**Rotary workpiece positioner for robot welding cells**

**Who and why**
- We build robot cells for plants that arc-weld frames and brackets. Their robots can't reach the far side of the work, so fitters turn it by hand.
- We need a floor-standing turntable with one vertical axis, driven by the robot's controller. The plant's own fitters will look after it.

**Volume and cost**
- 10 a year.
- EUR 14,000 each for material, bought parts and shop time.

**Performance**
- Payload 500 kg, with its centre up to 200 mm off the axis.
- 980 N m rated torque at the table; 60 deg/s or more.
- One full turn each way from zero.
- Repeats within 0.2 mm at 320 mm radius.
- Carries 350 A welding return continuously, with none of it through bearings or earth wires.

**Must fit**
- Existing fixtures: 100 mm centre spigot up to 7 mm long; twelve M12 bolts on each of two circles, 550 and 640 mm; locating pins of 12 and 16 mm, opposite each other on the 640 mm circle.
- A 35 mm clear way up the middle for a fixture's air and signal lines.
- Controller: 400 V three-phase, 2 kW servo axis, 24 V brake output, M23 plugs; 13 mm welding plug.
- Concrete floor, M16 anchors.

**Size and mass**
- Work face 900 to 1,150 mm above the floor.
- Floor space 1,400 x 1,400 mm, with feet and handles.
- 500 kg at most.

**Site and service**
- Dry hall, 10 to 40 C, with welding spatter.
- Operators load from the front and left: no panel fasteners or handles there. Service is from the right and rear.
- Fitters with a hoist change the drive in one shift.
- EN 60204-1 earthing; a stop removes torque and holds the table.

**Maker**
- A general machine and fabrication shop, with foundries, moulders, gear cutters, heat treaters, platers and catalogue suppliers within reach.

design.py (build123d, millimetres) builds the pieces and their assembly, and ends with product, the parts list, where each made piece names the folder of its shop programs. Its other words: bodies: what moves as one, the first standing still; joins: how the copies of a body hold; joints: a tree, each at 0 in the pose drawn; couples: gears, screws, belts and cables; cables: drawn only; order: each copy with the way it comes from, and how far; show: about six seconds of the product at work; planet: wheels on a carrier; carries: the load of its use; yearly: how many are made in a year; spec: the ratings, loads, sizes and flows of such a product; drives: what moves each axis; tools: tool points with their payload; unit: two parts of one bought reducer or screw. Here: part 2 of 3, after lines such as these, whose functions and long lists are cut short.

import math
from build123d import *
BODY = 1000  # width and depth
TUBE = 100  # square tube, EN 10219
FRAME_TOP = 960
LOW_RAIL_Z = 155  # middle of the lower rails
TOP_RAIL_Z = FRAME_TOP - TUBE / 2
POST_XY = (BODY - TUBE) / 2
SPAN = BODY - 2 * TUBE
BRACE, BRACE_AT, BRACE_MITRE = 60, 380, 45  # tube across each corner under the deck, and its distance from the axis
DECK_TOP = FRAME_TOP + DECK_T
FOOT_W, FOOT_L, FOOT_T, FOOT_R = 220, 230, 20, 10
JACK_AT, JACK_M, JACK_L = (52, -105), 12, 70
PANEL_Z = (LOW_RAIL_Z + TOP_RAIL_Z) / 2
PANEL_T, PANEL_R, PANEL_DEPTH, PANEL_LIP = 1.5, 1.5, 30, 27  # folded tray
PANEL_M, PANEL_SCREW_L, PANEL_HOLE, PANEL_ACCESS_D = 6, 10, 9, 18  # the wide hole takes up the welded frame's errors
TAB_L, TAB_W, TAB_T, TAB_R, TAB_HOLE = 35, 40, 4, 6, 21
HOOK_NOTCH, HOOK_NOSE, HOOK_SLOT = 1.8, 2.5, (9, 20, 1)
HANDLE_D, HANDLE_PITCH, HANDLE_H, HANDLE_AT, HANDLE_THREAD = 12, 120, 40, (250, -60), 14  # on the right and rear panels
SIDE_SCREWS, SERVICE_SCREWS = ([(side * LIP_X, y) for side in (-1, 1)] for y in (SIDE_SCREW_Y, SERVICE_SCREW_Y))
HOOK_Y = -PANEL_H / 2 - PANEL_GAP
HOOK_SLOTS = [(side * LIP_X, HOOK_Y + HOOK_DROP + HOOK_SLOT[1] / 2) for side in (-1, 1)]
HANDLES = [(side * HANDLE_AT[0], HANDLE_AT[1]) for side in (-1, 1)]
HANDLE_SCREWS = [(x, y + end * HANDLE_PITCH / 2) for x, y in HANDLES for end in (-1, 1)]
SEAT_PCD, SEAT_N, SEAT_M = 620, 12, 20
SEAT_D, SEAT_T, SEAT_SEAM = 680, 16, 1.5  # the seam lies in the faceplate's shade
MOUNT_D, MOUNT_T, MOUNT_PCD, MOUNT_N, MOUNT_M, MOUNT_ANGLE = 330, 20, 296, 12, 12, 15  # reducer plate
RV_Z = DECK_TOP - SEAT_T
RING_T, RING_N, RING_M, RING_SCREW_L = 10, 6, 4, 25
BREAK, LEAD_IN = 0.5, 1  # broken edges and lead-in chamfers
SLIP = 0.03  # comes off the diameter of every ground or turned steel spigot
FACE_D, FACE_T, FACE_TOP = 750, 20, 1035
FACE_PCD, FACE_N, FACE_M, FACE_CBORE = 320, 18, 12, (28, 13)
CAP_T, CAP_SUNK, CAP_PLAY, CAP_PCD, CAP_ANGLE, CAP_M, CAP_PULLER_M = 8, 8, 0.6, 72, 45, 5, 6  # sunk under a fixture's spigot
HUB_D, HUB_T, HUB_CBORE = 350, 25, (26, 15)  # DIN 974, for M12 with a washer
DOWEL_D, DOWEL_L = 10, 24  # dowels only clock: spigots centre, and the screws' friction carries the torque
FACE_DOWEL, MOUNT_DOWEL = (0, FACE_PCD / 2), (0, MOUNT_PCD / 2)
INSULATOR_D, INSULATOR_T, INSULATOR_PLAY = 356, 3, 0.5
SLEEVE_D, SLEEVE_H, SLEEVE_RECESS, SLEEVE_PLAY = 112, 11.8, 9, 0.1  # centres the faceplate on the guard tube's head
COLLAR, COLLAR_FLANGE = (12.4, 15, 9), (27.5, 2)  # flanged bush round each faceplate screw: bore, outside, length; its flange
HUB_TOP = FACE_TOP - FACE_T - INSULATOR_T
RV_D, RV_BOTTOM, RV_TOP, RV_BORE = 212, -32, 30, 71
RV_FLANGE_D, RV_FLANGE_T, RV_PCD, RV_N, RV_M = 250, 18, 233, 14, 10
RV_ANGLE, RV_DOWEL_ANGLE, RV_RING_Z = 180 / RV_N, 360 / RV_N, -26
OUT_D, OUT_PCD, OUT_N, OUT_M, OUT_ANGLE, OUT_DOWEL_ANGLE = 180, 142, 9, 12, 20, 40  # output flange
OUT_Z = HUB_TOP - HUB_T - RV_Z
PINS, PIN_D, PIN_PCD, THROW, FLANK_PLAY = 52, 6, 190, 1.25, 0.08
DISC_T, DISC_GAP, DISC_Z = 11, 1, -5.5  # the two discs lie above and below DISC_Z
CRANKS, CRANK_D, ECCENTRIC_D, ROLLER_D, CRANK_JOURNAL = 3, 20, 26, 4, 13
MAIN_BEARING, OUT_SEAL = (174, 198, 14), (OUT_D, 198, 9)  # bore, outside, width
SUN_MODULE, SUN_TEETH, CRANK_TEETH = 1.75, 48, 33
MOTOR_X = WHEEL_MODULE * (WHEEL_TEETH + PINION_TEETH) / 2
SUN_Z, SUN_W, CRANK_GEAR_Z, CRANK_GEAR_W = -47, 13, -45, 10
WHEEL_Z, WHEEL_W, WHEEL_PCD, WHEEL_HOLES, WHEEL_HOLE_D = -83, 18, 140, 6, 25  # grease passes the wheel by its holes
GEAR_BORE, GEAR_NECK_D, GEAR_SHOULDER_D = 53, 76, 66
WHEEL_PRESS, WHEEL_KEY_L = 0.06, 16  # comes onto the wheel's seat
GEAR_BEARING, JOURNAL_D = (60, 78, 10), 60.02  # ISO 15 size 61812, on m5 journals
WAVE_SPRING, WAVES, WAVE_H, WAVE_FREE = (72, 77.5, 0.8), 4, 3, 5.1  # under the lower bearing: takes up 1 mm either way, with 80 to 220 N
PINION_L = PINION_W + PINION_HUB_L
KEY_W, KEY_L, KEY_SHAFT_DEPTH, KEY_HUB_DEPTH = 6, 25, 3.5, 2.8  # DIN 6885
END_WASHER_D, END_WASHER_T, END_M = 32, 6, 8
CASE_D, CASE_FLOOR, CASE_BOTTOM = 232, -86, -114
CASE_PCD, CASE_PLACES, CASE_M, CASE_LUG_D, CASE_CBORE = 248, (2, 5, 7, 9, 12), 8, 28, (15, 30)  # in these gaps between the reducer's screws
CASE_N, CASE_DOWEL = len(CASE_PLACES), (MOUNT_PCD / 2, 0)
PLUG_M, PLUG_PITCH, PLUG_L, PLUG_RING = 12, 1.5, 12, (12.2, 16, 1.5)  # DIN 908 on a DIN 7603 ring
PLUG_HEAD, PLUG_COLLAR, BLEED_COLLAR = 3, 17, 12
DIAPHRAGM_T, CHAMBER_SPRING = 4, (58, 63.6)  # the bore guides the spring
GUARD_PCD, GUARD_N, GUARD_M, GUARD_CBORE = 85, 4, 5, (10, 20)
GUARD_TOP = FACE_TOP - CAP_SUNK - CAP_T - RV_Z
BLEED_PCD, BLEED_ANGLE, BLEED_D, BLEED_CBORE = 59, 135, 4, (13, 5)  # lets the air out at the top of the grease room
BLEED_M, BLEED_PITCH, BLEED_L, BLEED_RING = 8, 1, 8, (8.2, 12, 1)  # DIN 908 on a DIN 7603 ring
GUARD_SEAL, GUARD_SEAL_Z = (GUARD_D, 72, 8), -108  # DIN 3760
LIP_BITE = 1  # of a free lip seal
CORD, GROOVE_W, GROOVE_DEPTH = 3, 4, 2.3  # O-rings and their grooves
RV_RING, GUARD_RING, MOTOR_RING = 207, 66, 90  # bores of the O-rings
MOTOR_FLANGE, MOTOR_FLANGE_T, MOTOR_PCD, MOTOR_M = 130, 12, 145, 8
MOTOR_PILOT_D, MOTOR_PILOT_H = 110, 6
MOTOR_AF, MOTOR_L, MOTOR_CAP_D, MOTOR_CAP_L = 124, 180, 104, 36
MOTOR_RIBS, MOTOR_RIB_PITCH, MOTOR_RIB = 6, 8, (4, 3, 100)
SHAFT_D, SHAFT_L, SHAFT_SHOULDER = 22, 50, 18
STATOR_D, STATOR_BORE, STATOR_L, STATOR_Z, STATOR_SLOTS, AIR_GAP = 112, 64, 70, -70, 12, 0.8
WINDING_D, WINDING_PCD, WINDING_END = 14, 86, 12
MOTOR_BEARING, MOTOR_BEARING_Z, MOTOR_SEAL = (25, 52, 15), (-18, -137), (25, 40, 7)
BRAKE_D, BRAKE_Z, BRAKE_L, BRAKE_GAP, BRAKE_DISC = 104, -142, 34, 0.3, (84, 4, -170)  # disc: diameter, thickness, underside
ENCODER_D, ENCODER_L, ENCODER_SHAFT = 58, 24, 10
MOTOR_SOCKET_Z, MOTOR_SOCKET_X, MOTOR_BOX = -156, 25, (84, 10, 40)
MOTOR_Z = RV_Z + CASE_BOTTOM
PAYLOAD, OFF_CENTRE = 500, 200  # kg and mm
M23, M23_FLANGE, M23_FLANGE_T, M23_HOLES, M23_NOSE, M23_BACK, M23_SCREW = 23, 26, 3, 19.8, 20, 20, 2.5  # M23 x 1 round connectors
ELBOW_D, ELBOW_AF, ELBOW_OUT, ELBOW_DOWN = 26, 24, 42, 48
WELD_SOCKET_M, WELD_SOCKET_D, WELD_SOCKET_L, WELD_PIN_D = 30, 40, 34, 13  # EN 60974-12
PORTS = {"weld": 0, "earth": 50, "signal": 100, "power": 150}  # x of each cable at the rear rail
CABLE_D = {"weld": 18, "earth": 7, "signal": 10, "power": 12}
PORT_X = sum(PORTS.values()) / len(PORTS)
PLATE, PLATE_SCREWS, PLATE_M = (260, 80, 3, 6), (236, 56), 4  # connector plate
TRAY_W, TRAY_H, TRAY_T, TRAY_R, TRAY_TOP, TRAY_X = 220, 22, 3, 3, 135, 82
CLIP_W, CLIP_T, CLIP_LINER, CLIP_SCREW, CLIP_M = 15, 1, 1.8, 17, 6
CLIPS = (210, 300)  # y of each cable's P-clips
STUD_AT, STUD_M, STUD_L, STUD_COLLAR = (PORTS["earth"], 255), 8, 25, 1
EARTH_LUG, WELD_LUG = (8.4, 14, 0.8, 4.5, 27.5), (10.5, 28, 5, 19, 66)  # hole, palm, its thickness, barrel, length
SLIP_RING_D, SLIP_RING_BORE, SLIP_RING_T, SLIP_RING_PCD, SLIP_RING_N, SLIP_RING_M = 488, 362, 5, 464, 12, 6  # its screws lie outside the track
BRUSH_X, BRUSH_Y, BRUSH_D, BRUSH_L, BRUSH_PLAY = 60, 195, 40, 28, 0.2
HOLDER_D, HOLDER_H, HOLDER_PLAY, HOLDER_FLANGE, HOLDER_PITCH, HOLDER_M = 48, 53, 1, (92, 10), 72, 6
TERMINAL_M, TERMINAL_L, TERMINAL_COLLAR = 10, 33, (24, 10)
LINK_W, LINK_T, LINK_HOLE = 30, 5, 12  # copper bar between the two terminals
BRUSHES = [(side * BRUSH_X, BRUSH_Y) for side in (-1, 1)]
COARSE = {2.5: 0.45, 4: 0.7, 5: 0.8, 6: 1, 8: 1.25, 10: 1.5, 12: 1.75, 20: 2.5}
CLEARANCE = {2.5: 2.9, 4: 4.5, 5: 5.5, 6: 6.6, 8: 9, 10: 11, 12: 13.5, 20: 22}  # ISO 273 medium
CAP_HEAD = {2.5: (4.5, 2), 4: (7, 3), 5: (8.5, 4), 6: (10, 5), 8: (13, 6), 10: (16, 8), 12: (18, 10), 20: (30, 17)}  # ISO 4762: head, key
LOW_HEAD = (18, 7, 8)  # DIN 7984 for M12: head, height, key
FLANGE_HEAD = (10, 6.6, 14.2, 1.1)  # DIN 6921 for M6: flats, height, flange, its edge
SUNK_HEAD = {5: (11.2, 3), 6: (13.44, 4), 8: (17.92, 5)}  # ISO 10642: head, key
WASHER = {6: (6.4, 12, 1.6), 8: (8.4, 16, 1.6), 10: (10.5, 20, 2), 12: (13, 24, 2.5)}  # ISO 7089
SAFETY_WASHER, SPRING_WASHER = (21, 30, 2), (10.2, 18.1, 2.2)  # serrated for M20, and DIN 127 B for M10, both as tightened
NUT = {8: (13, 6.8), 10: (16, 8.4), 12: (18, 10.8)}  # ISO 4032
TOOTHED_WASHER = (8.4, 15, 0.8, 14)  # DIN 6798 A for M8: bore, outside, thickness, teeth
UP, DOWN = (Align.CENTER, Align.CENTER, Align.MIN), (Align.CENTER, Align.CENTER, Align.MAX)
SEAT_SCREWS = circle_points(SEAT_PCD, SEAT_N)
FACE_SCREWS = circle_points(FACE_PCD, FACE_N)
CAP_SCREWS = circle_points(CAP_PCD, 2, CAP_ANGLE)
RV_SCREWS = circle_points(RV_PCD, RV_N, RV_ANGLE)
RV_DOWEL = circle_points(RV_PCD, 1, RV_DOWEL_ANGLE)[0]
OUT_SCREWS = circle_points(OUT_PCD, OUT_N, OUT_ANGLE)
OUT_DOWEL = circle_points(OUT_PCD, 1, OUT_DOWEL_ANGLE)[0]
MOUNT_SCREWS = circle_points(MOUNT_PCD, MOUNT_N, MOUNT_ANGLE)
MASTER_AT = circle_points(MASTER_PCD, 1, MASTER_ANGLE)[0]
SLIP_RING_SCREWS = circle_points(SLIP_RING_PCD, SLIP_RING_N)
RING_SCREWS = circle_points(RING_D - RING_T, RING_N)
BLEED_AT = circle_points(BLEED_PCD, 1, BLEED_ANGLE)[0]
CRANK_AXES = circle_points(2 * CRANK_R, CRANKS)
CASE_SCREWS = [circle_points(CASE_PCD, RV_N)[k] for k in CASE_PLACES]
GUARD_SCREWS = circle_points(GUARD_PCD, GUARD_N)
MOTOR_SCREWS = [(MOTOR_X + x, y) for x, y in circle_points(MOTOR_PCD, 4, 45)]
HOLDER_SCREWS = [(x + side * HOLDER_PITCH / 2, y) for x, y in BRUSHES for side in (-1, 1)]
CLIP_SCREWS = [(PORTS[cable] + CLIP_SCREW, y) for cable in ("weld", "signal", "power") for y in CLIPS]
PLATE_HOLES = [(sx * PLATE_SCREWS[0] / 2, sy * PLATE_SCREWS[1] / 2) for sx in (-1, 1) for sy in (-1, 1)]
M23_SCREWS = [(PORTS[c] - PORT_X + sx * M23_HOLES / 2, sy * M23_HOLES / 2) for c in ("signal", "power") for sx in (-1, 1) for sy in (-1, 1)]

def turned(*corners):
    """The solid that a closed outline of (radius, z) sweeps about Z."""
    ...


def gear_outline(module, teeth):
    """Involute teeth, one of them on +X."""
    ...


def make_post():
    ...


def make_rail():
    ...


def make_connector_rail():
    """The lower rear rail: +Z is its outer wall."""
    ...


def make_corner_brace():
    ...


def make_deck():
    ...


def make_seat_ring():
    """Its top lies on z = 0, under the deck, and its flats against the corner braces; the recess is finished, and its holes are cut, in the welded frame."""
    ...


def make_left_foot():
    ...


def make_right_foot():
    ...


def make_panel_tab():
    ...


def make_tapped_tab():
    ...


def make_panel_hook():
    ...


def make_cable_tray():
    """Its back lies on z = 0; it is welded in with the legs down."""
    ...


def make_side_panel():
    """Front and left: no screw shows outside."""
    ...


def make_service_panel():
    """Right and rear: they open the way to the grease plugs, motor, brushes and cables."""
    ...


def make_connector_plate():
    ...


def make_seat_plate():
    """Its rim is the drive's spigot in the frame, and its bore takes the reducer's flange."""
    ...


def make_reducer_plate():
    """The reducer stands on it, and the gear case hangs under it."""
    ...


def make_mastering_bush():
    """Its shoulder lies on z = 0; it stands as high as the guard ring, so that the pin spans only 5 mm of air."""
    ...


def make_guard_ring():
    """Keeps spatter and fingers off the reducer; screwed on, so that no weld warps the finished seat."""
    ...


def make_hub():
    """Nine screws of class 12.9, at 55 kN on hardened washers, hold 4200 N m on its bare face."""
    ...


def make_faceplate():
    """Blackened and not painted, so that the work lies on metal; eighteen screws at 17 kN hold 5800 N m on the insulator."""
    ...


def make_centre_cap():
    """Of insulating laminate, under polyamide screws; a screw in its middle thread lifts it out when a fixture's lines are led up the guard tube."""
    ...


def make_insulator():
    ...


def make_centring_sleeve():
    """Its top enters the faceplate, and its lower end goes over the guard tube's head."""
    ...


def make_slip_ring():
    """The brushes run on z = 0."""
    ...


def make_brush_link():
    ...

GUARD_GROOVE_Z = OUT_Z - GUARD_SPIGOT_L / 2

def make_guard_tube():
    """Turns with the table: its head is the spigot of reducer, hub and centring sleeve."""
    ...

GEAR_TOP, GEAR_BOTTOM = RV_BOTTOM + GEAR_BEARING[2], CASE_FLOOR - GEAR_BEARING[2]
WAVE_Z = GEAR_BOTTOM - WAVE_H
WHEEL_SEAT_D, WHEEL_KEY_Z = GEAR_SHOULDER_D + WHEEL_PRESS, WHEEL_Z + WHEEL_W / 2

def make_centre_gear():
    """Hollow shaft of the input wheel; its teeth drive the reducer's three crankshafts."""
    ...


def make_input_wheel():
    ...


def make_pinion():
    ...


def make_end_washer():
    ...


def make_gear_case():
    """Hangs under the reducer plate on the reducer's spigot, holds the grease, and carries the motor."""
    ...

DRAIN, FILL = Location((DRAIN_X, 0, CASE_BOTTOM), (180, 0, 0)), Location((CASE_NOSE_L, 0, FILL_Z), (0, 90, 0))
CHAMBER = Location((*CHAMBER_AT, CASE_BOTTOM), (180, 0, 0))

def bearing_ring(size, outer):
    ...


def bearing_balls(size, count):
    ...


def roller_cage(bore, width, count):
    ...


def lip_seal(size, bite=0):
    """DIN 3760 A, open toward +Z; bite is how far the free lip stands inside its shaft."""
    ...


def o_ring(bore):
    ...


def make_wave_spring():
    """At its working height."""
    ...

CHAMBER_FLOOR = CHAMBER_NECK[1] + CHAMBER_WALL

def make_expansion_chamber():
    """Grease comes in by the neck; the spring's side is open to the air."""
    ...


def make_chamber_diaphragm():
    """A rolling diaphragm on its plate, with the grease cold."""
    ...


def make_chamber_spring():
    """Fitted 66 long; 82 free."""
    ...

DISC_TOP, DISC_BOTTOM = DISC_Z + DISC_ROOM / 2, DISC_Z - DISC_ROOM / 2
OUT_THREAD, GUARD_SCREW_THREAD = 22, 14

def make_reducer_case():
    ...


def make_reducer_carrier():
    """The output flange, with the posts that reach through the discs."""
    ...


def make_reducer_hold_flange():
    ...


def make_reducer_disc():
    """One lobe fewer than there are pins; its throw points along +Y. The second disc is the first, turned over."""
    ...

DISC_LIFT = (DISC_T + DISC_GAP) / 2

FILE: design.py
def make_reducer_crank():
    with BuildPart() as crank:
        extrude(Plane.XY.offset(CRANK_GEAR_Z) * gear_outline(SUN_MODULE, CRANK_TEETH), amount=CRANK_GEAR_W)
        with Locations((0, 0, CRANK_GEAR_Z)):
            Cylinder(CRANK_D / 2, DISC_TOP + CRANK_JOURNAL - CRANK_GEAR_Z, align=UP)
        with Locations((0, THROW, DISC_Z + DISC_LIFT), (0, -THROW, DISC_Z - DISC_LIFT)):
            Cylinder(ECCENTRIC_D / 2, DISC_T)
    return crank.part


# Bought: the servo motor

MOTOR_SOCKET_Y = MOTOR_AF / 2 + MOTOR_BOX[1]
KEY_Z = (SHAFT_SHOULDER + SHAFT_L) / 2
END_THREAD = 19  # DIN 332 DR M8


def make_motor_housing():
    front, rear = (z + MOTOR_BEARING[2] * k for k, z in enumerate(MOTOR_BEARING_Z))
    with BuildPart() as housing:
        with BuildSketch():
            RegularPolygon(MOTOR_AF / 2, 8, major_radius=False, rotation=22.5)
        extrude(amount=-MOTOR_L)
        with Locations((0, 0, STATOR_Z)), PolarLocations(MOTOR_AF / 2, 4), GridLocations(0, MOTOR_RIB_PITCH, 1, MOTOR_RIBS):
            Box(2 * MOTOR_RIB[1], MOTOR_RIB[0], MOTOR_RIB[2], mode=Mode.SUBTRACT)
        with BuildSketch():
            RectangleRounded(MOTOR_FLANGE, MOTOR_FLANGE, MOTOR_FLANGE_T)
            with PolarLocations(MOTOR_PCD / 2, 4, 45):
                Circle(CLEARANCE[MOTOR_M] / 2, mode=Mode.SUBTRACT)
        extrude(amount=-MOTOR_FLANGE_T)
        Cylinder((MOTOR_PILOT_D - SLIP) / 2, MOTOR_PILOT_H, align=UP)
        with Locations((0, MOTOR_SOCKET_Y, MOTOR_SOCKET_Z)):
            Box(MOTOR_BOX[0], 3 * MOTOR_BOX[1], MOTOR_BOX[2], align=(Align.CENTER, Align.MAX, Align.CENTER))
            with Locations(*[Location((side * MOTOR_SOCKET_X, 0, 0), (-90, 0, 0)) for side in (-1, 1)]):
                Cylinder(M23 / 2, M23_NOSE, align=UP)
        rooms = ((STATOR_D, rear, front), (MOTOR_BEARING[1], MOTOR_BEARING_Z[1], front + MOTOR_BEARING[2]), (MOTOR_SEAL[1], BRAKE_Z, MOTOR_PILOT_H), (STATOR_D, -MOTOR_L, BRAKE_Z))
        for d, low, high in rooms:
            with Locations((0, 0, low)):
                Cylinder(d / 2, high - low, align=UP, mode=Mode.SUBTRACT)
    return housing.part


def make_motor_cap():
    """Closes the brake's room, and covers the encoder."""
    r, wall = MOTOR_CAP_D / 2, MOTOR_RIB[1]
    with BuildPart() as cap:
        with BuildSketch(Plane.XY.offset(-MOTOR_L)):
            RegularPolygon(MOTOR_AF / 2, 8, major_radius=False, rotation=22.5)
        extrude(amount=-wall)
        with Locations((0, 0, -MOTOR_L)):
            Cylinder(r, MOTOR_CAP_L, align=DOWN)
            fillet(cap.edges().sort_by(Axis.Z)[0], wall)
            Hole(r - wall, MOTOR_CAP_L - wall)
    return cap.part


def make_motor_stator():
    with BuildPart() as stator:
        with BuildSketch(Plane.XY.offset(STATOR_Z)):
            Circle(STATOR_D / 2)
            Circle(STATOR_BORE / 2, mode=Mode.SUBTRACT)
            with PolarLocations(WINDING_PCD / 2, STATOR_SLOTS):
                Circle(WINDING_D / 2, mode=Mode.SUBTRACT)
        extrude(amount=STATOR_L / 2, both=True)
    return stator.part


def make_motor_winding():
    with BuildPart() as winding:
        with Locations((0, 0, STATOR_Z)), PolarLocations(WINDING_PCD / 2, STATOR_SLOTS):
            Cylinder(WINDING_D / 2, STATOR_L)
        with BuildSketch(Plane.XZ), Locations(*[(WINDING_PCD / 2, STATOR_Z + side * (STATOR_L + WINDING_END) / 2) for side in (-1, 1)]):
            RectangleRounded(WINDING_D + WINDING_END / 1.5, WINDING_END, WINDING_END / 4)
        revolve(axis=Axis.Z)
    return winding.part


def make_motor_rotor():
    with BuildPart() as rotor:
        with Locations((0, 0, SHAFT_L)):
            Cylinder((SHAFT_D - SLIP / 3) / 2, SHAFT_L, align=DOWN)
            chamfer(rotor.edges().sort_by(Axis.Z)[-1], LEAD_IN)
            Hole(END_M / 2, END_THREAD)
        with Locations((0, 0, SHAFT_SHOULDER)):
            Cylinder(MOTOR_BEARING[0] / 2, SHAFT_SHOULDER - BRAKE_DISC[2], align=DOWN)
            Cylinder(ENCODER_SHAFT / 2, SHAFT_SHOULDER - BRAKE_Z + BRAKE_L + ENCODER_L / 2, align=DOWN)
        with Locations((0, 0, STATOR_Z)):
            Cylinder(MOTOR_BEARING[0] / 2 + MOTOR_RIB[1], 2 * (MOTOR_BEARING_Z[0] - STATOR_Z))
            Cylinder(STATOR_BORE / 2 - AIR_GAP, STATOR_L)
        with BuildSketch(Plane.YZ.offset(SHAFT_D / 2)), Locations((0, KEY_Z)):
            SlotOverall(KEY_L, KEY_W, rotation=90)
        extrude(amount=-KEY_SHAFT_DEPTH, mode=Mode.SUBTRACT)
    return rotor.part


def make_motor_brake():
    """Magnet body with its coil and springs, armature and pressure plate, round the friction disc."""
    d, thickness, z = BRAKE_DISC
    with BuildPart() as brake:
        with Locations((0, 0, BRAKE_Z)):
            Cylinder(BRAKE_D / 2, BRAKE_L, align=DOWN)
            Hole(MOTOR_BEARING[0] / 2 + LEAD_IN)
        with Locations((0, 0, z + thickness / 2)):
            Cylinder(d / 2 + LEAD_IN, thickness + BRAKE_GAP, mode=Mode.SUBTRACT)
    return brake.part


def make_motor_brake_disc():
    with BuildPart() as disc:
        with BuildSketch(Plane.XY.offset(BRAKE_DISC[2])):
            Circle(BRAKE_DISC[0] / 2)
            Circle(MOTOR_BEARING[0] / 2, mode=Mode.SUBTRACT)
        extrude(amount=BRAKE_DISC[1])
    return disc.part


def make_motor_encoder():
    with BuildPart() as encoder:
        with Locations((0, 0, BRAKE_Z - BRAKE_L)):
            Cylinder(ENCODER_D / 2, ENCODER_L, align=DOWN)
            chamfer(encoder.edges().sort_by(Axis.Z)[0], LEAD_IN)
            Hole(ENCODER_SHAFT / 2 + BREAK / 5, ENCODER_L / 2 + BREAK)
    return encoder.part


# Bought: connectors, handles, clips and the weld return brushes

def make_motor_plug():
    """Angled M23 plug: its coupling nut runs along +Z, its cable leaves along +Y."""
    with BuildPart() as plug:
        with BuildLine() as path:
            FilletPolyline((0, 0, M23_NOSE), (0, 0, ELBOW_OUT), (0, ELBOW_DOWN, ELBOW_OUT), radius=ELBOW_D / 2)
        with BuildSketch(Plane.XY.offset(M23_NOSE)):
            Circle(M23 / 2)
        sweep(path=path.line)
        with Locations((0, 0, M23_NOSE / 4)):
            Cylinder(ELBOW_D / 2 + LEAD_IN, M23_NOSE, align=UP)
            Cylinder(M23 / 2, M23_NOSE * 3 / 4, align=UP, mode=Mode.SUBTRACT)
        with BuildSketch(Plane((0, ELBOW_DOWN, ELBOW_OUT), z_dir=(0, -1, 0))):
            RegularPolygon(ELBOW_AF / 2, 6, major_radius=False)
        extrude(amount=ELBOW_D / 2)
    return plug.part


def m23_socket(pins):
    with BuildPart() as socket:
        with BuildSketch():
            RectangleRounded(M23_FLANGE, M23_FLANGE, M23_FLANGE_T)
            with GridLocations(M23_HOLES, M23_HOLES, 2, 2):
                Circle(CLEARANCE[M23_SCREW] / 2, mode=Mode.SUBTRACT)
        extrude(amount=M23_FLANGE_T)
        Cylinder(M23_BACK / 2, M23_NOSE, align=DOWN)
        Cylinder(M23_BACK / 2 + BREAK, M23_NOSE / 2, align=UP)
        with Locations((0, 0, M23_NOSE / 2)):
            Cylinder(M23 / 2, M23_NOSE / 2, align=UP)  # M23 x 1, for the plug of the controller's cable
            Cylinder(M23_BACK / 2 - LEAD_IN, M23_NOSE / 2, align=UP, mode=Mode.SUBTRACT)
            with PolarLocations(M23_BACK / 4 + BREAK, pins):
                Cylinder(6 / pins, M23_NOSE / 3, align=UP)
            with Locations((0, M23_BACK / 2 - LEAD_IN)):  # the key
                Box(2 * LEAD_IN, 2 * LEAD_IN, M23_NOSE / 2, align=UP)
    return socket.part


def make_weld_socket():
    front = WELD_SOCKET_L / 2
    return turned((0, -WELD_SOCKET_L), (WELD_SOCKET_M / 2, -WELD_SOCKET_L), (WELD_SOCKET_M / 2, 0), (WELD_SOCKET_D / 2, 0), (WELD_SOCKET_D / 2, front / 4),
                  (WELD_SOCKET_M / 2, front), (WELD_PIN_D / 2, front), (WELD_PIN_D / 2, -front), (0, -front))


def make_handle():
    """Its feet stand on z = 0, along Y."""
    ends = [(0, side * HANDLE_PITCH / 2) for side in (-1, 1)]
    with BuildPart() as handle:
        with BuildLine() as path:
            FilletPolyline((*ends[0], 0), (*ends[0], HANDLE_H), (*ends[1], HANDLE_H), (*ends[1], 0), radius=1.5 * HANDLE_D)
        with BuildSketch(), Locations(ends[0]):
            Circle(HANDLE_D / 2)
        sweep(path=path.line)
        with Locations(*ends):
            Hole(PANEL_M / 2, HANDLE_THREAD)
    return handle.part


def clip_height(cable):
    return CABLE_D[cable] / 2 + CLIP_LINER + CLIP_T


def p_clip(cable):
    """Rubber-lined: the cable runs along Y over the origin, and the screw stands at +X."""
    r, end = clip_height(cable), CLIP_SCREW + CLIP_W / 2
    with BuildPart() as clip:
        with BuildSketch(Plane.XZ):
            Rectangle(end, 2 * CLIP_T, align=Align.MIN)
            with Locations((0, r)):
                Circle(r)
                Circle(CABLE_D[cable] / 2, mode=Mode.SUBTRACT)
        extrude(amount=CLIP_W / 2, both=True)
        fillet(clip.edges().filter_by(Axis.Z).group_by(Axis.X)[-1], 0.4 * CLIP_W)
        with Locations((CLIP_SCREW, 0)):
            Hole(WASHER[CLIP_M][0] / 2)
    return clip.part


def cable_lug(size):
    """Its palm lies on z = 0, and the wire leaves along +X."""
    hole, palm, thickness, barrel, length = size
    with BuildPart() as lug:
        with BuildSketch():
            Circle(palm / 2)
            Rectangle(length / 2, 0.8 * barrel, align=(Align.MIN, Align.CENTER))
            Circle(hole / 2, mode=Mode.SUBTRACT)
        extrude(amount=thickness)
        with BuildSketch(Plane.YZ.offset(length - palm / 2)), Locations((0, barrel / 2)):
            Circle(barrel / 2)
        extrude(amount=-0.4 * length)
    return lug.part


BRUSH_TOP = FACE_TOP - FACE_T - SLIP_RING_T - RV_Z  # over the holder's flange


def make_brush_holder():
    """Its insulating flange lies under z = 0."""
    with BuildPart() as holder:
        with BuildSketch():
            SlotOverall(HOLDER_FLANGE[0], HOLDER_D + 2 * HOLDER_M)
            with GridLocations(HOLDER_PITCH, 0, 2, 1):
                Circle(CLEARANCE[HOLDER_M] / 2, mode=Mode.SUBTRACT)
        extrude(amount=-HOLDER_FLANGE[1])
        Cylinder(HOLDER_D / 2, HOLDER_H, align=UP)
        Cylinder((BRUSH_D + BRUSH_PLAY) / 2, HOLDER_H, align=UP, mode=Mode.SUBTRACT)
        Hole(TERMINAL_M / 2)
    return holder.part


def make_brush_terminal():
    """Stud, seat of the spring, and the braid that runs up inside the spring to the brush."""
    with BuildPart() as terminal:
        Cylinder(TERMINAL_M / 2, HOLDER_FLANGE[1] + TERMINAL_L, align=DOWN)
        Cylinder(BRUSH_D / 2, LEAD_IN * 3, align=UP)
        Cylinder(TERMINAL_M / 2, BRUSH_TOP - BRUSH_L, align=UP)
        with Locations((0, 0, -HOLDER_FLANGE[1])):
            Cylinder(TERMINAL_COLLAR[0] / 2, TERMINAL_COLLAR[1], align=DOWN)
    return terminal.part


def make_brush_spring():
    """Fitted 27 long; 60 free, for 30 N."""
    with BuildPart() as spring:
        with BuildSketch():
            Circle(BRUSH_D / 2 - LEAD_IN)
            Circle(BRUSH_D / 2 - 3 * LEAD_IN, mode=Mode.SUBTRACT)
        extrude(amount=BRUSH_TOP - BRUSH_L - LEAD_IN * 3)
    return spring.part


def make_brush():
    with BuildPart() as brush:
        Cylinder(BRUSH_D / 2, BRUSH_L, align=DOWN)
        chamfer(brush.edges().sort_by(Axis.Z)[-1], LEAD_IN)
    return brush.part


# Bought: fasteners

def shank(d, length):
    return turned((0, 0), (d / 2, 0), (d / 2, BREAK - length), (d / 2 - BREAK, -length), (0, -length))


def hex_socket(key, depth):
    with BuildPart() as socket:
        with BuildSketch():
            RegularPolygon(key / 2, 6, major_radius=False)
        extrude(amount=-depth)
    return socket.part


def cap_screw(d, length):
    head, key = CAP_HEAD[d]
    with BuildPart() as screw:
        Cylinder(head / 2, d, align=UP)
        chamfer(screw.edges().sort_by(Axis.Z)[-1], d / 12)
        add(shank(d, length))
        with Locations((0, 0, d)):
            add(hex_socket(key, 0.55 * d), mode=Mode.SUBTRACT)
    return screw.part


FACE_SCREW_L = 35


def make_faceplate_screw():
    head, height, key = LOW_HEAD
    with BuildPart() as screw:
        Cylinder(head / 2, height, align=UP)
        chamfer(screw.edges().sort_by(Axis.Z)[-1], LEAD_IN)
        add(shank(FACE_M, FACE_SCREW_L))
        with Locations((0, 0, height)):
            add(hex_socket(key, 0.7 * height), mode=Mode.SUBTRACT)
    return screw.part


def make_insulating_bush():
    """Its flange seats on z = 0."""
    bore, outside, length = COLLAR
    with BuildPart() as bush:
        Cylinder(COLLAR_FLANGE[0] / 2, COLLAR_FLANGE[1], align=UP)
        Cylinder(outside / 2, length, align=DOWN)
        chamfer(bush.edges().sort_by(Axis.Z)[0], BREAK)
        Hole(bore / 2)
    return bush.part


def sunk_screw(d, length):
    head, key = SUNK_HEAD[d]
    with BuildPart() as screw:
        Cone(d / 2, head / 2, (head - d) / 2, align=DOWN)
        add(shank(d, length))
        add(hex_socket(key, 0.4 * d), mode=Mode.SUBTRACT)
    return screw.part


def make_jack_screw():
    with BuildPart() as screw:
        add(shank(JACK_M, JACK_L))
        add(hex_socket(JACK_M / 2, JACK_M * 2 / 3), mode=Mode.SUBTRACT)
    return screw.part


def screw_plug(d, length, collar):
    """DIN 908."""
    with BuildPart() as plug:
        Cylinder(collar / 2, PLUG_HEAD, align=UP)
        add(shank(d, length))
        with Locations((0, 0, PLUG_HEAD)):
            add(hex_socket(d / 2, d / 2), mode=Mode.SUBTRACT)
    return plug.part


def make_panel_screw():
    flats, height, flange, edge = FLANGE_HEAD
    with BuildPart() as bolt:
        with BuildSketch():
            RegularPolygon(flats / 2, 6, major_radius=False)
        extrude(amount=height)
        add(turned((0, 0), (flange / 2, 0), (flange / 2, edge), (PANEL_M / 2, 2.5 * edge), (0, 2.5 * edge)))
        add(shank(PANEL_M, PANEL_SCREW_L))
    return bolt.part


def flat_ring(bore, outside, thickness):
    with BuildPart() as ring:
        Cylinder(outside / 2, thickness, align=UP)
        Hole(bore / 2)
    return ring.part


def make_lug_washer():
    bore, outside, thickness = SPRING_WASHER
    with BuildPart() as washer:
        add(flat_ring(*SPRING_WASHER))
        with Locations(((bore + outside) / 4, 0)):
            Box(outside - bore, BREAK, thickness, align=UP, mode=Mode.SUBTRACT)
    return washer.part


def make_earth_washer():
    bore, outside, thickness, teeth = TOOTHED_WASHER
    with BuildPart() as washer:
        add(flat_ring(bore, outside, thickness))
        with PolarLocations(outside / 2, teeth):
            Box((outside - bore) / 2, thickness, thickness, align=UP, mode=Mode.SUBTRACT)
    return washer.part


def hex_nut(d, flats, height):
    with BuildPart() as nut:
        with BuildSketch():
            RegularPolygon(flats / 2, 6, major_radius=False)
            Circle(d / 2, mode=Mode.SUBTRACT)
        extrude(amount=height)
    return nut.part


def make_clinch_nut():
    """CLINCH M6."""
    return turned((3, -0.9), (4.36, -0.9), (4.36, 0), (5.5, 0), (5.5, 4), (3, 4))


def make_earth_stud():
    """ISO 13918 PT."""
    return turned((0, 0), (STUD_M / 2 + BREAK, 0), (STUD_M / 2 + BREAK, STUD_COLLAR), (STUD_M / 2, STUD_COLLAR), (STUD_M / 2, STUD_L), (0, STUD_L))


def make_dowel():
    with BuildPart() as pin:
        Cylinder(DOWEL_D / 2, DOWEL_L, align=UP)
        chamfer(pin.edges().filter_by(GeomType.CIRCLE), LEAD_IN)
    return pin.part


def parallel_key(length):
    with BuildPart() as key:
        with BuildSketch():
            SlotOverall(length, KEY_W)
        extrude(amount=KEY_W)
    return key.part


def on(place, points, z=0, turn=(0, 0, 0)):
    return [place * Location((x, y, z), turn) for x, y in points]


OVER = (180, 0, 0)
FLOOR = Location()
SIDES = [Rot(0, 0, angle) for angle in (0, 90, 270, 180)]  # front, right, left, rear
LEFT_FEET, RIGHT_FEET = ([Pos(x, -POST_XY, 0), Location((x, POST_XY, FOOT_T), OVER)] for x in (-POST_XY, POST_XY))
JACKS = [(sx * POST_XY + JACK_AT[0], sy * (POST_XY - JACK_AT[1])) for sy in (-1, 1) for sx in (-1, 1)]
PANELS = [side * Location((0, -BODY / 2, PANEL_Z), (-90, 0, 0)) for side in SIDES]
CLOSED, SERVICED = (0, 2), (1, 3)  # the sides with side panels, and with service panels
REAR_RAIL = Location((0, POST_XY, LOW_RAIL_Z), (-90, 0, 0))
SOCKETS = REAR_RAIL * Pos(PORT_X, 0, TUBE / 2)
SEAT, REDUCER = Pos(0, 0, DECK_TOP), Pos(0, 0, RV_Z)
MOTOR = Pos(MOTOR_X, 0, MOTOR_Z)
TABLE, HUB = Pos(0, 0, FACE_TOP), Pos(0, 0, HUB_TOP)
SLIP_RING = TABLE * Location((0, 0, -FACE_T - SLIP_RING_T), OVER)
DISCS = [REDUCER * Pos(0, THROW, DISC_Z + DISC_LIFT), REDUCER * Location((0, -THROW, DISC_Z - DISC_LIFT), OVER)]
HOLDERS = on(REDUCER, BRUSHES)
LINK_Z = -HOLDER_FLANGE[1] - TERMINAL_COLLAR[1]
LUG_Z = LINK_Z - LINK_T
LUG_WASHERS = [holder * Location((0, 0, z), OVER) for holder, z in zip(HOLDERS, (LUG_Z - WELD_LUG[2], LUG_Z))]
STUD = Pos(*STUD_AT, TRAY_TOP)
# On the earth stud, from the bare tray up: a washer round the weld collar, base nut, washer, lug, washer, toothed washer, nut
EARTH_STACK = [WASHER[10][2], NUT[STUD_M][1], WASHER[STUD_M][2], EARTH_LUG[2], WASHER[STUD_M][2], TOOTHED_WASHER[2]]
EARTH_Z = [sum(EARTH_STACK[:k]) for k in range(len(EARTH_STACK) + 1)]

if __name__ == "__main__":
    post, rail, brace, side_panel = make_post(), make_rail(), make_corner_brace(), make_side_panel()
    left_foot, right_foot = make_left_foot(), make_right_foot()
    service_panel, panel_hook, handle = make_service_panel(), make_panel_hook(), make_handle()
    panel_tab, tapped_tab, clinch_nut, dowel = make_panel_tab(), make_tapped_tab(), make_clinch_nut(), make_dowel()
    disc, crank, motor_plug = make_reducer_disc(), make_reducer_crank(), make_motor_plug()
    panel_screw, faceplate_screw, insulating_bush, m12_washer = make_panel_screw(), make_faceplate_screw(), make_insulating_bush(), flat_ring(*WASHER[12])
    main_outer, main_inner, main_balls = bearing_ring(MAIN_BEARING, True), bearing_ring(MAIN_BEARING, False), bearing_balls(MAIN_BEARING, 48)
    gear_outer, gear_inner, gear_balls = bearing_ring(GEAR_BEARING, True), bearing_ring(GEAR_BEARING, False), bearing_balls(GEAR_BEARING, 28)
    motor_outer, motor_inner, motor_balls = bearing_ring(MOTOR_BEARING, True), bearing_ring(MOTOR_BEARING, False), bearing_balls(MOTOR_BEARING, 9)
    journal_cage, eccentric_cage = roller_cage(CRANK_D, CRANK_JOURNAL, 12), roller_cage(ECCENTRIC_D, DISC_T, 14)
    main_seats = [REDUCER * Pos(0, 0, z) for z in (DISC_TOP, RV_BOTTOM)]
    gear_seats = [REDUCER * Pos(0, 0, z) for z in (RV_BOTTOM, GEAR_BOTTOM)]
    motor_seats = [MOTOR * Pos(0, 0, z) for z in MOTOR_BEARING_Z]
    side_tabs, service_tabs = ([PANELS[k] * Location((x, y, PANEL_DEPTH), (0, 0, 180 * (x < 0))) for k in sides for x, y in screws]
                               for sides, screws in ((CLOSED, SIDE_SCREWS), (SERVICED, SERVICE_SCREWS)))
    hooks = [p * Plane((x, HOOK_Y, 0), x_dir=(0, 0, 1), z_dir=(1, 0, 0)).location for p in PANELS for x, _ in HOOK_SLOTS]
    assembly = Compound(children=[
        Pos(0, 0, FRAME_TOP) * make_deck(),  # Deck-1
        Pos(0, 0, FRAME_TOP) * make_seat_ring(),  # Seat ring-1
        *[side * Pos(-POST_XY, POST_XY, FOOT_T) * post for side in SIDES],  # Post
        *[side * Pos(0, -POST_XY, TOP_RAIL_Z) * rail for side in SIDES],  # Rail
        *[side * Pos(0, -POST_XY, LOW_RAIL_Z) * rail for side in SIDES[:3]],  # Rail
        REAR_RAIL * make_connector_rail(),  # Connector rail-1
        *[side * Rot(0, 0, -BRACE_MITRE) * Pos(0, BRACE_AT, FRAME_TOP - BRACE / 2) * brace for side in SIDES],  # Corner brace
        *[place * left_foot for place in LEFT_FEET],  # Left foot
        *[place * right_foot for place in RIGHT_FEET],  # Right foot
        *[place * panel_tab for place in side_tabs],  # Panel tab
        *[place * tapped_tab for place in service_tabs],  # Tapped tab
        *[place * panel_hook for place in hooks],  # Panel hook
        Location((TRAY_X, 0, TRAY_TOP), (0, 180, 0)) * make_cable_tray(),  # Cable tray-1
        *[place * make_jack_screw() for place in on(FLOOR, JACKS, JACK_L)],  # Jack screw
        *[place * hex_nut(JACK_M, *NUT[JACK_M]) for place in on(FLOOR, JACKS, FOOT_T)],  # Jack nut
        *[PANELS[k] * side_panel for k in CLOSED],  # Side panel
        *[PANELS[k] * service_panel for k in SERVICED],  # Service panel
        *[place * clinch_nut for k in CLOSED for place in on(PANELS[k], SIDE_SCREWS, PANEL_DEPTH - PANEL_T, OVER)],  # Clinch nut
        *[place * clinch_nut for place in on(FLOOR, CLIP_SCREWS, TRAY_TOP - TRAY_T, OVER)],  # Clinch nut
        *[place * panel_screw for k in CLOSED for place in on(PANELS[k], SIDE_SCREWS, PANEL_DEPTH + TAB_T)],  # Panel screw
        *[place * panel_screw for k in SERVICED for place in on(PANELS[k], SERVICE_SCREWS, PANEL_DEPTH - PANEL_T, OVER)],  # Panel screw
        *[place * handle for k in SERVICED for place in on(PANELS[k], HANDLES, 0, OVER)],  # Handle
        *[place * cap_screw(PANEL_M, 12) for k in SERVICED for place in on(PANELS[k], HANDLE_SCREWS, PANEL_T)],  # Handle screw
        SEAT * make_seat_plate(),  # Seat plate-1
        SEAT * make_guard_ring(),  # Guard ring-1
        *[place * cap_screw(RING_M, RING_SCREW_L) for place in on(SEAT, RING_SCREWS, -SEAT_T, OVER)],  # Ring screw
        SEAT * Pos(*MASTER_AT) * make_mastering_bush(),  # Mastering bush-1
        REDUCER * make_reducer_plate(),  # Reducer plate-1
        *[place * cap_screw(MOUNT_M, 35) for place in on(SEAT, MOUNT_SCREWS)],  # Reducer plate screw
        *[place * flat_ring(*SAFETY_WASHER) for place in on(FLOOR, SEAT_SCREWS, DECK_TOP)],  # Seat washer
        *[place * cap_screw(SEAT_M, 35) for place in on(FLOOR, SEAT_SCREWS, DECK_TOP + SAFETY_WASHER[2])],  # Seat screw
        REDUCER * make_reducer_case(),  # Reducer case-1
        REDUCER * make_reducer_carrier(),  # Reducer carrier-1
        REDUCER * make_reducer_hold_flange(),  # Reducer hold flange-1
        *[place * disc for place in DISCS],  # Reducer disc
        *[place * crank for place in on(REDUCER, CRANK_AXES)],  # Reducer crank
        *[place * journal_cage for z in (DISC_TOP, DISC_BOTTOM - CRANK_JOURNAL) for place in on(REDUCER, CRANK_AXES, z)],  # Crank bearing
        *[place * eccentric_cage for d in DISCS for place in on(d, CRANK_AXES, -DISC_T / 2)],  # Eccentric bearing
        *[place * main_outer for place in main_seats],  # Main bearing outer ring
        *[place * main_inner for place in main_seats],  # Main bearing inner ring
        *[place * main_balls for place in main_seats],  # Main bearing balls
        REDUCER * Location((0, 0, RV_TOP), OVER) * lip_seal(OUT_SEAL, LIP_BITE),  # Output seal-1
        *[place * cap_screw(RV_M, 35) for place in on(REDUCER, RV_SCREWS, RV_FLANGE_T)],  # Reducer screw
        REDUCER * Pos(0, 0, RV_RING_Z) * o_ring(RV_RING),  # Reducer O-ring-1
        REDUCER * Pos(*RV_DOWEL, -DOWEL_L / 2) * dowel,  # Dowel-1
        REDUCER * Pos(*CASE_DOWEL, -MOUNT_T - DOWEL_L / 2) * dowel,  # Dowel-2
        REDUCER * Pos(*OUT_DOWEL, OUT_Z - DOWEL_L / 2) * dowel,  # Dowel-3
        REDUCER * Pos(*MOUNT_DOWEL, -DOWEL_L / 2) * dowel,  # Dowel-4
        REDUCER * make_centre_gear(),  # Centre gear-1
        REDUCER * Location((GEAR_SHOULDER_D / 2 - KEY_SHAFT_DEPTH, 0, WHEEL_KEY_Z), (0, 90, 0)) * parallel_key(WHEEL_KEY_L),  # Wheel key-1
        REDUCER * Pos(0, 0, WHEEL_Z) * make_input_wheel(),  # Input wheel-1
        *[place * gear_outer for place in gear_seats],  # Gear bearing outer ring
        *[place * gear_inner for place in gear_seats],  # Gear bearing inner ring
        *[place * gear_balls for place in gear_seats],  # Gear bearing balls
        REDUCER * Pos(0, 0, WAVE_Z) * make_wave_spring(),  # Wave spring-1
        REDUCER * make_gear_case(),  # Gear case-1
        *[place * cap_screw(CASE_M, 80) for place in on(REDUCER, CASE_SCREWS, CASE_BOTTOM + CASE_CBORE[1], OVER)],  # Gear case screw
        *[REDUCER * port * flat_ring(*PLUG_RING) for port in (DRAIN, FILL, CHAMBER)],  # Plug ring
        *[REDUCER * port * Pos(0, 0, PLUG_RING[2]) * screw_plug(PLUG_M, PLUG_L, PLUG_COLLAR) for port in (DRAIN, FILL)],  # Grease plug
        REDUCER * CHAMBER * Pos(0, 0, PLUG_RING[2]) * make_expansion_chamber(),  # Expansion chamber-1
        REDUCER * CHAMBER * Pos(0, 0, PLUG_RING[2] + CHAMBER_FLOOR) * make_chamber_diaphragm(),  # Chamber diaphragm-1
        REDUCER * CHAMBER * Pos(0, 0, PLUG_RING[2] + CHAMBER_FLOOR + DIAPHRAGM_T) * make_chamber_spring(),  # Chamber spring-1
        REDUCER * Pos(0, 0, GUARD_SEAL_Z) * lip_seal(GUARD_SEAL),  # Guard tube seal-1
        REDUCER * make_guard_tube(),  # Guard tube-1
        REDUCER * Pos(0, 0, GUARD_GROOVE_Z) * o_ring(GUARD_RING),  # Guard tube O-ring-1
        *[place * cap_screw(GUARD_M, 20) for place in on(REDUCER, GUARD_SCREWS, GUARD_TOP - GUARD_CBORE[1])],  # Guard tube screw
        REDUCER * Pos(*BLEED_AT, GUARD_TOP - BLEED_CBORE[1]) * flat_ring(*BLEED_RING),  # Bleed ring-1
        REDUCER * Pos(*BLEED_AT, GUARD_TOP - BLEED_CBORE[1] + BLEED_RING[2]) * screw_plug(BLEED_M, BLEED_L, BLEED_COLLAR),  # Bleed plug-1
        MOTOR * make_motor_housing(),  # Motor housing-1

        MOTOR * make_motor_stator(),  # Motor stator-1
        MOTOR * make_motor_winding(),  # Motor winding-1
        MOTOR * make_motor_rotor(),  # Motor rotor-1
        *[place * motor_outer for place in motor_seats],  # Motor bearing outer ring
        *[place * motor_inner for place in motor_seats],  # Motor bearing inner ring
        *[place * motor_balls for place in motor_seats],  # Motor bearing balls
        MOTOR * Pos(0, 0, MOTOR_PILOT_H - MOTOR_SEAL[2]) * lip_seal(MOTOR_SEAL, LIP_BITE),  # Motor seal-1
        MOTOR * make_motor_brake(),  # Motor brake-1
        MOTOR * make_motor_brake_disc(),  # Motor brake disc-1
        MOTOR * make_motor_encoder(),  # Motor encoder-1
        MOTOR * make_motor_cap(),  # Motor cap-1
        MOTOR * Pos(0, 0, MOTOR_PILOT_H + GROOVE_DEPTH / 2) * o_ring(MOTOR_RING),  # Motor O-ring-1
        *[place * cap_screw(MOTOR_M, 25) for place in on(FLOOR, MOTOR_SCREWS, MOTOR_Z - MOTOR_FLANGE_T, OVER)],  # Motor screw
        MOTOR * Location((SHAFT_D / 2 - KEY_SHAFT_DEPTH, 0, KEY_Z), (0, 90, 0)) * parallel_key(KEY_L),  # Pinion key-1
        MOTOR * Pos(0, 0, SHAFT_SHOULDER) * make_pinion(),  # Pinion-1
        MOTOR * Pos(0, 0, SHAFT_SHOULDER + PINION_L + END_WASHER_T) * make_end_washer(),  # End washer-1
        MOTOR * Pos(0, 0, SHAFT_SHOULDER + PINION_L + END_WASHER_T) * sunk_screw(END_M, 20),  # End screw-1
        HUB * make_hub(),  # Hub-1
        *[place * m12_washer for place in on(HUB, OUT_SCREWS, -HUB_CBORE[1])],  # Hub washer
        *[place * cap_screw(OUT_M, 30) for place in on(HUB, OUT_SCREWS, WASHER[OUT_M][2] - HUB_CBORE[1])],  # Hub screw
        HUB * Pos(*FACE_DOWEL, -DOWEL_L / 2) * dowel,  # Insulating dowel-1
        HUB * Pos(0, 0, SLEEVE_H) * make_centring_sleeve(),  # Centring sleeve-1
        HUB * Pos(0, 0, INSULATOR_T) * make_insulator(),  # Insulator-1
        TABLE * make_faceplate(),  # Faceplate-1
        *[place * insulating_bush for place in on(TABLE, FACE_SCREWS, -FACE_CBORE[1])],  # Insulating bush
        *[place * m12_washer for place in on(TABLE, FACE_SCREWS, COLLAR_FLANGE[1] - FACE_CBORE[1])],  # Faceplate washer
        *[place * faceplate_screw for place in on(TABLE, FACE_SCREWS, WASHER[FACE_M][2] + COLLAR_FLANGE[1] - FACE_CBORE[1])],  # Faceplate screw
        SLIP_RING * make_slip_ring(),  # Slip ring-1
        *[place * sunk_screw(SLIP_RING_M, 16) for place in on(SLIP_RING, SLIP_RING_SCREWS)],  # Slip ring screw
        TABLE * Pos(0, 0, -CAP_SUNK) * make_centre_cap(),  # Centre cap-1
        *[place * sunk_screw(CAP_M, 16) for place in on(TABLE, CAP_SCREWS, -CAP_SUNK)],  # Cap screw
        *[holder * make_brush_holder() for holder in HOLDERS],  # Brush holder
        *[holder * make_brush_terminal() for holder in HOLDERS],  # Brush terminal
        *[holder * Pos(0, 0, 3 * LEAD_IN) * make_brush_spring() for holder in HOLDERS],  # Brush spring
        *[holder * Pos(0, 0, BRUSH_TOP) * make_brush() for holder in HOLDERS],  # Brush
        *[place * cap_screw(HOLDER_M, 25) for place in on(REDUCER, HOLDER_SCREWS, -HOLDER_FLANGE[1], OVER)],  # Holder screw
        REDUCER * Pos(0, BRUSH_Y, LINK_Z) * make_brush_link(),  # Brush link-1
        HOLDERS[0] * Location((0, 0, LUG_Z), (0, 180, 0)) * cable_lug(WELD_LUG),  # Weld lug-1
        *[place * make_lug_washer() for place in LUG_WASHERS],  # Lug washer
        *[place * Pos(0, 0, SPRING_WASHER[2]) * hex_nut(TERMINAL_M, *NUT[TERMINAL_M]) for place in LUG_WASHERS],  # Lug nut
        *[MOTOR * Location((side * MOTOR_SOCKET_X, MOTOR_SOCKET_Y, MOTOR_SOCKET_Z), (-90, 0, 0)) * motor_plug for side in (-1, 1)],  # Motor plug
        SOCKETS * make_connector_plate(),  # Connector plate-1
        *[place * cap_screw(PLATE_M, 8) for place in on(SOCKETS, PLATE_HOLES, PLATE[2])],  # Plate screw
        SOCKETS * Pos(PORTS["power"] - PORT_X, 0, PLATE[2]) * m23_socket(6),  # Power socket-1
        SOCKETS * Pos(PORTS["signal"] - PORT_X, 0, PLATE[2]) * m23_socket(12),  # Signal socket-1
        *[place * cap_screw(M23_SCREW, 6) for place in on(SOCKETS, M23_SCREWS, PLATE[2] + M23_FLANGE_T)],  # Socket screw
        SOCKETS * Pos(PORTS["weld"] - PORT_X, 0, PLATE[2]) * make_weld_socket(),  # Weld socket-1
        SOCKETS * Location((PORTS["weld"] - PORT_X, 0, 0), OVER) * hex_nut(WELD_SOCKET_M, 36, 6),  # Weld socket nut-1
        *[Pos(PORTS["weld"], y, TRAY_TOP) * p_clip("weld") for y in CLIPS],  # Weld clip
        *[Pos(PORTS["power"], y, TRAY_TOP) * p_clip("power") for y in CLIPS],  # Large clip
        *[Pos(PORTS["signal"], y, TRAY_TOP) * p_clip("signal") for y in CLIPS],  # Small clip
        *[place * cap_screw(CLIP_M, 10) for place in on(FLOOR, CLIP_SCREWS, TRAY_TOP + 2 * CLIP_T)],  # Clip screw
        STUD * make_earth_stud(),  # Earth stud-1
        STUD * flat_ring(*WASHER[10]),  # Stud washer-1
        *[STUD * Pos(0, 0, EARTH_Z[k]) * hex_nut(STUD_M, *NUT[STUD_M]) for k in (1, 6)],  # Earth nut
        *[STUD * Pos(0, 0, EARTH_Z[k]) * flat_ring(*WASHER[STUD_M]) for k in (2, 4)],  # Earth lug washer
        STUD * Location((0, 0, EARTH_Z[3]), (0, 0, 90)) * cable_lug(EARTH_LUG),  # Earth lug-1
        STUD * Pos(0, 0, EARTH_Z[5]) * make_earth_washer(),  # Earth washer-1
    ])


def copies(name, last, first=1):
    return [f"{name}-{k}" for k in range(first, last + 1)]


def made(name, material, finish):
    return {name: {"folder": name.lower().replace(" ", "_"), "material": material, "finish": finish}}


def unit(bought, parts):
    return {name: {"bought": bought, "material": material, "finish": finish, "grams": grams} for name, (material, finish, grams) in parts.items()}


def thread(male, d, start, end, pitch=None):
    return {"male": male, "d": d, "pitch": pitch or COARSE[d], "from": list(start), "to": list(end)}


def hinge(name, parent, x=0, y=0, z=RV_Z):
    return {"name": name, "type": "hinge", "on": parent, "moves": name, "at": [x, y, z], "axis": [0, 0, 1]}


def put(names, way, travel):
    return {"put": names, "from": way, "travel": travel}


def put_inside(names, first):
    """From its place by the first move, then out through the open front of the frame."""
    return {"put": names, "path": [first, [0, -BODY - TUBE, 0]]}


def hang(name, way):
    """A panel goes in a little high, and drops onto its hooks."""
    return {"put": [name], "path": [[0, 0, HOOK_NOSE + BREAK], [60 * v for v in way]]}


STEEL, GEAR_STEEL, LAMINATE = "mild steel S235", "alloy steel 42CrMo4", "phenolic laminate"
BLACK, ORANGE = "#1b1c1f paint", "#e66f12 paint"
ABOVE, BELOW, BEHIND = [0, 0, 1], [0, 0, -1], [0, 1, 0]
OUTWARD = [[0, -1, 0], [1, 0, 0], [-1, 0, 0], BEHIND]
RAIL_POSTS = [(2, 4), (4, 3), (1, 2), (3, 1)]  # the posts at the ends of the front, right, left and rear rails
FEET = [*copies("Left foot", 2), *copies("Right foot", 2)]
TRAY_NUTS = copies("Clinch nut", 4 + len(CLIP_SCREWS), 5)
LOCKED = [("End screw", 1, "Motor rotor-1"), ("Motor screw", 4, "Gear case-1"), ("Gear case screw", CASE_N, "Reducer plate-1"), ("Reducer screw", RV_N, "Reducer plate-1"),
          ("Reducer plate screw", MOUNT_N, "Reducer plate-1"), ("Ring screw", RING_N, "Guard ring-1"), ("Holder screw", 4, "Seat plate-1"),
          ("Guard tube screw", GUARD_N, "Reducer carrier-1"), ("Hub screw", OUT_N, "Reducer carrier-1"), ("Faceplate screw", FACE_N, "Hub-1"),
          ("Slip ring screw", SLIP_RING_N, "Faceplate-1")]
BRACE_RAILS = [(2, 4), (3, 4), (1, 2), (1, 3)]

reducer = unit("hollow cycloidal reducer, RV-100C size, 36.75 to 1, 980 N m rated, 2450 N m peak and tilting", {
    "Reducer case": ("ductile iron", "blackened steel", 6200), "Reducer carrier": ("ductile iron", "ground steel", 5400),
    "Reducer hold flange": ("ductile iron", "ground steel", 2500), "Reducer disc": ("bearing steel", "bright steel", 1400),
    "Reducer crank": ("bearing steel", "bright steel", 380), "Crank bearing": ("bearing steel", "brass", 20),
    "Eccentric bearing": ("bearing steel", "brass", 20), "Main bearing outer ring": ("bearing steel", "ground steel", 260),
    "Main bearing inner ring": ("bearing steel", "ground steel", 240), "Main bearing balls": ("bearing steel", "brass", 80),
    "Output seal": ("rubber NBR", "black rubber", 80)})
reducer["Reducer carrier"]["threads"] = [thread(False, d, (x, y, OUT_Z), (x, y, OUT_Z - depth))
                                         for points, d, depth in ((OUT_SCREWS, OUT_M, OUT_THREAD), (GUARD_SCREWS, GUARD_M, GUARD_SCREW_THREAD)) for x, y in points]
motor = unit("AC servo motor 400 V 2 kW, 9.5 N m at 2000 rpm, with 24 V brake, multi-turn encoder and PTC thermal protector", {
    "Motor housing": ("aluminium", "black paint", 2000), "Motor stator": ("electrical steel", "grey steel", 2600),
    "Motor winding": ("copper", "copper", 1600), "Motor rotor": ("steel", "bright steel", 2300),
    "Motor bearing outer ring": ("bearing steel", "ground steel", 70), "Motor bearing inner ring": ("bearing steel", "ground steel", 40),
    "Motor bearing balls": ("bearing steel", "brass", 20), "Motor seal": ("rubber FKM", "black rubber", 12),
    "Motor brake": ("steel", "zinc steel", 1700), "Motor brake disc": ("friction lining", "brown plastic", 60),
    "Motor encoder": ("plastic and FR4", "green plastic", 90), "Motor cap": ("aluminium", "dark red paint", 200)})
motor["Motor rotor"]["threads"] = [thread(False, END_M, (0, 0, SHAFT_L), (0, 0, SHAFT_L - END_THREAD))]
motor["Motor housing"]["threads"] = [thread(True, M23, (x, MOTOR_SOCKET_Y, MOTOR_SOCKET_Z), (x, MOTOR_SOCKET_Y + M23_NOSE, MOTOR_SOCKET_Z), 1) for x in (-MOTOR_SOCKET_X, MOTOR_SOCKET_X)]
brush = unit("weld return brush 200 A, sprung, in an insulating holder", {
    "Brush holder": (LAMINATE, "brown plastic", 100), "Brush terminal": ("brass", "brass", 110),
    "Brush spring": ("stainless steel 304", "bright steel", 20), "Brush": ("copper graphite", "copper", 190)})
brush["Brush terminal"]["threads"] = [thread(True, TERMINAL_M, (0, 0, LINK_Z), (0, 0, -HOLDER_FLANGE[1] - TERMINAL_L))]
chamber = unit("gearbox expansion chamber 160 cm3, sprung diaphragm, 0.05 to 0.25 bar, M12 x 1.5", {
    "Expansion chamber": ("aluminium", "aluminium", 190), "Chamber diaphragm": ("rubber NBR", "black rubber", 20), "Chamber spring": ("stainless steel 304", "bright steel", 37)})
chamber["Expansion chamber"]["threads"] = [thread(True, PLUG_M, (0, 0, 0), (0, 0, -PLUG_L), PLUG_PITCH)]
weld_socket = unit("welding panel socket 70-95, 500 A, insulated, with nut", {"Weld socket": ("brass in rubber", "black plastic", 120), "Weld socket nut": ("PA6-GF30", "black plastic", 6)})
weld_socket["Weld socket"]["threads"] = [thread(True, WELD_SOCKET_M, (0, 0, 0), (0, 0, -WELD_SOCKET_L), 1.5)]
weld_socket["Weld socket nut"]["threads"] = [thread(False, WELD_SOCKET_M, (0, 0, 0), (0, 0, 6), 1.5)]

REDUCER_COPIES = ["Reducer case-1", "Reducer carrier-1", "Reducer hold flange-1", "Output seal-1", *copies("Reducer disc", 2), *copies("Reducer crank", CRANKS),
                  *copies("Crank bearing", 2 * CRANKS), *copies("Eccentric bearing", 2 * CRANKS), *[f"Main bearing {part}-{k}" for part in ("outer ring", "inner ring", "balls") for k in (1, 2)]]
MOTOR_COPIES = [f"{name}-{k}" for name in motor for k in ((1, 2) if "bearing" in name else (1,))]
GEAR_BEARINGS = [[f"Gear bearing {part}-{k}" for part in ("outer ring", "inner ring", "balls")] for k in (1, 2)]


def along_tray(cable):
    """From the first clip through the rear rail to the back of the cable's socket."""
    x, back = PORTS[cable], WELD_SOCKET_L if cable == "weld" else M23_NOSE
    return [*[["frame", [x, y, TRAY_TOP + clip_height(cable)], BEHIND] for y in CLIPS],
            ["frame", [x, SPAN / 2, LOW_RAIL_Z], BEHIND], ["frame", [x, BODY / 2 + PLATE[2] - back, LOW_RAIL_Z], BEHIND]]


def from_motor(cable, side):
    y, z = MOTOR_SOCKET_Y + ELBOW_OUT, MOTOR_Z + MOTOR_SOCKET_Z - ELBOW_DOWN
    bend = CLIPS[0] - CLIP_W - y
    return [["frame", [MOTOR_X + side * MOTOR_SOCKET_X, y, z], BELOW], ["frame", [PORTS[cable], y, TRAY_TOP + clip_height(cable) + bend], BELOW], *along_tray(cable)]


WELD_START = [-BRUSH_X - WELD_LUG[4] + WELD_LUG[1] / 2, BRUSH_Y, RV_Z + LUG_Z - WELD_LUG[3] / 2]
WELD_BEND = 5 * CABLE_D["weld"]
LOAD, LOAD_AT = round(9.81 * PAYLOAD), [OFF_CENTRE, 0, FACE_TOP]

product = {
    "name": "Rotary workpiece positioner",
    "yearly": 10,
    "pieces": {
        **made("Deck", STEEL, BLACK), **made("Post", STEEL, BLACK), **made("Rail", STEEL, BLACK), **made("Connector rail", STEEL, BLACK),
        **made("Corner brace", STEEL, BLACK), **made("Left foot", STEEL, BLACK), **made("Right foot", STEEL, BLACK),
        **made("Panel tab", STEEL, BLACK), **made("Tapped tab", STEEL, BLACK), **made("Panel hook", STEEL, BLACK), **made("Seat ring", STEEL, BLACK),
        **made("Cable tray", STEEL, BLACK), **made("Side panel", "steel DC01", ORANGE), **made("Service panel", "steel DC01", ORANGE),
        **made("Connector plate", STEEL, "zinc steel"), **made("Seat plate", STEEL, BLACK), **made("Guard ring", STEEL, "zinc steel"),
        **made("Reducer plate", STEEL, "zinc steel"), **made("Mastering bush", "steel C45", "blackened steel"),
        **made("Hub", "steel C45", "blackened steel"), **made("Faceplate", STEEL, "blackened steel"), **made("Centre cap", LAMINATE, "black plastic"),
        **made("Insulator", LAMINATE, "brown plastic"), **made("Centring sleeve", LAMINATE, "brown plastic"),
        **made("Slip ring", "copper", "copper"), **made("Brush link", "copper", "copper"),
        **made("Guard tube", "steel C45", "bright steel"), **made("Gear case", "aluminium 6061-T6", "aluminium"),
        **made("Centre gear", GEAR_STEEL, "grey steel"), **made("Input wheel", GEAR_STEEL, "grey steel"), **made("Pinion", GEAR_STEEL, "grey steel"),
        **made("End washer", "steel C45", "blackened steel"),
        **reducer, **motor, **brush, **chamber, **weld_socket,
        **unit(f"wave spring washer for bearing 61812, 77.5 x 72 x 0.8, {WAVE_FREE} free, 150 N", {"Wave spring": ("spring steel", "bright steel", 4.1)}),
        **unit("insulating flanged bush for M12, 15 x 9, glass-epoxy laminate", {"Insulating bush": ("glass-epoxy laminate", "dark green plastic", 2.7)}),
        **unit("insulating dowel pin 10 x 24, glass-epoxy laminate", {"Insulating dowel": ("glass-epoxy laminate", "dark green plastic", 3.5)}),
        **unit("hardened washer ISO 7089 M12, 300 HV", {name: ("hardened steel", "blackened steel", 6.3) for name in ("Hub washer", "Faceplate washer")}),
        **unit("thin section bearing 60 x 78 x 10, radial, 11.4 kN", {
            "Gear bearing outer ring": ("bearing steel", "ground steel", 48.6), "Gear bearing inner ring": ("bearing steel", "ground steel", 42.7),
            "Gear bearing balls": ("steel balls in a brass cage", "brass", 11.9)}),
        **unit("rotary shaft seal 50 x 72 x 8, type A, nbr", {"Guard tube seal": ("rubber", "black rubber", 37.1)}),
        **unit("parallel key DIN6885 A 6 x 6 x 25, steel C45", {"Pinion key": ("steel C45", "bright steel", 6.7)}),
        **unit("parallel key DIN6885 A 6 x 6 x 16, steel C45", {"Wheel key": ("steel C45", "bright steel", 4.2)}),
        **unit("flat sealing ring DIN 7603 12 x 16 x 1.5, copper, for M12", {"Plug ring": ("copper, annealed", "copper", 1.1)}),
        **unit("flat sealing ring DIN 7603 8 x 12 x 1, copper, for M8", {"Bleed ring": ("copper, annealed", "copper", 0.5)}),
        **unit("serrated safety washer 21 x 30 x 2, for M20, spring steel", {"Seat washer": ("spring steel", "blackened steel", 5.6)}),
        **unit("spring lock washer M10, DIN 127 B, 10.2 x 18.1 x 2.2", {"Lug washer": ("spring steel", "zinc steel", 2.6)}),
        **unit("M23 panel socket, 6 pins, 630 V, 28 A, keyed", {"Power socket": ("zinc", "nickel-plated", 45)}),
        **unit("M23 panel socket, 12 pins, 160 V, 7 A, keyed", {"Signal socket": ("zinc", "nickel-plated", 45)}),
        **unit("rubber-lined steel cable clip for 18 mm, M6", {"Weld clip": ("zinc steel", "zinc steel", 15)}),
        **unit("rubber-lined steel cable clip for 12 mm, M6", {"Large clip": ("zinc steel", "zinc steel", 12)}),
        **unit("rubber-lined steel cable clip for 10 mm, M6", {"Small clip": ("zinc steel", "zinc steel", 11)}),
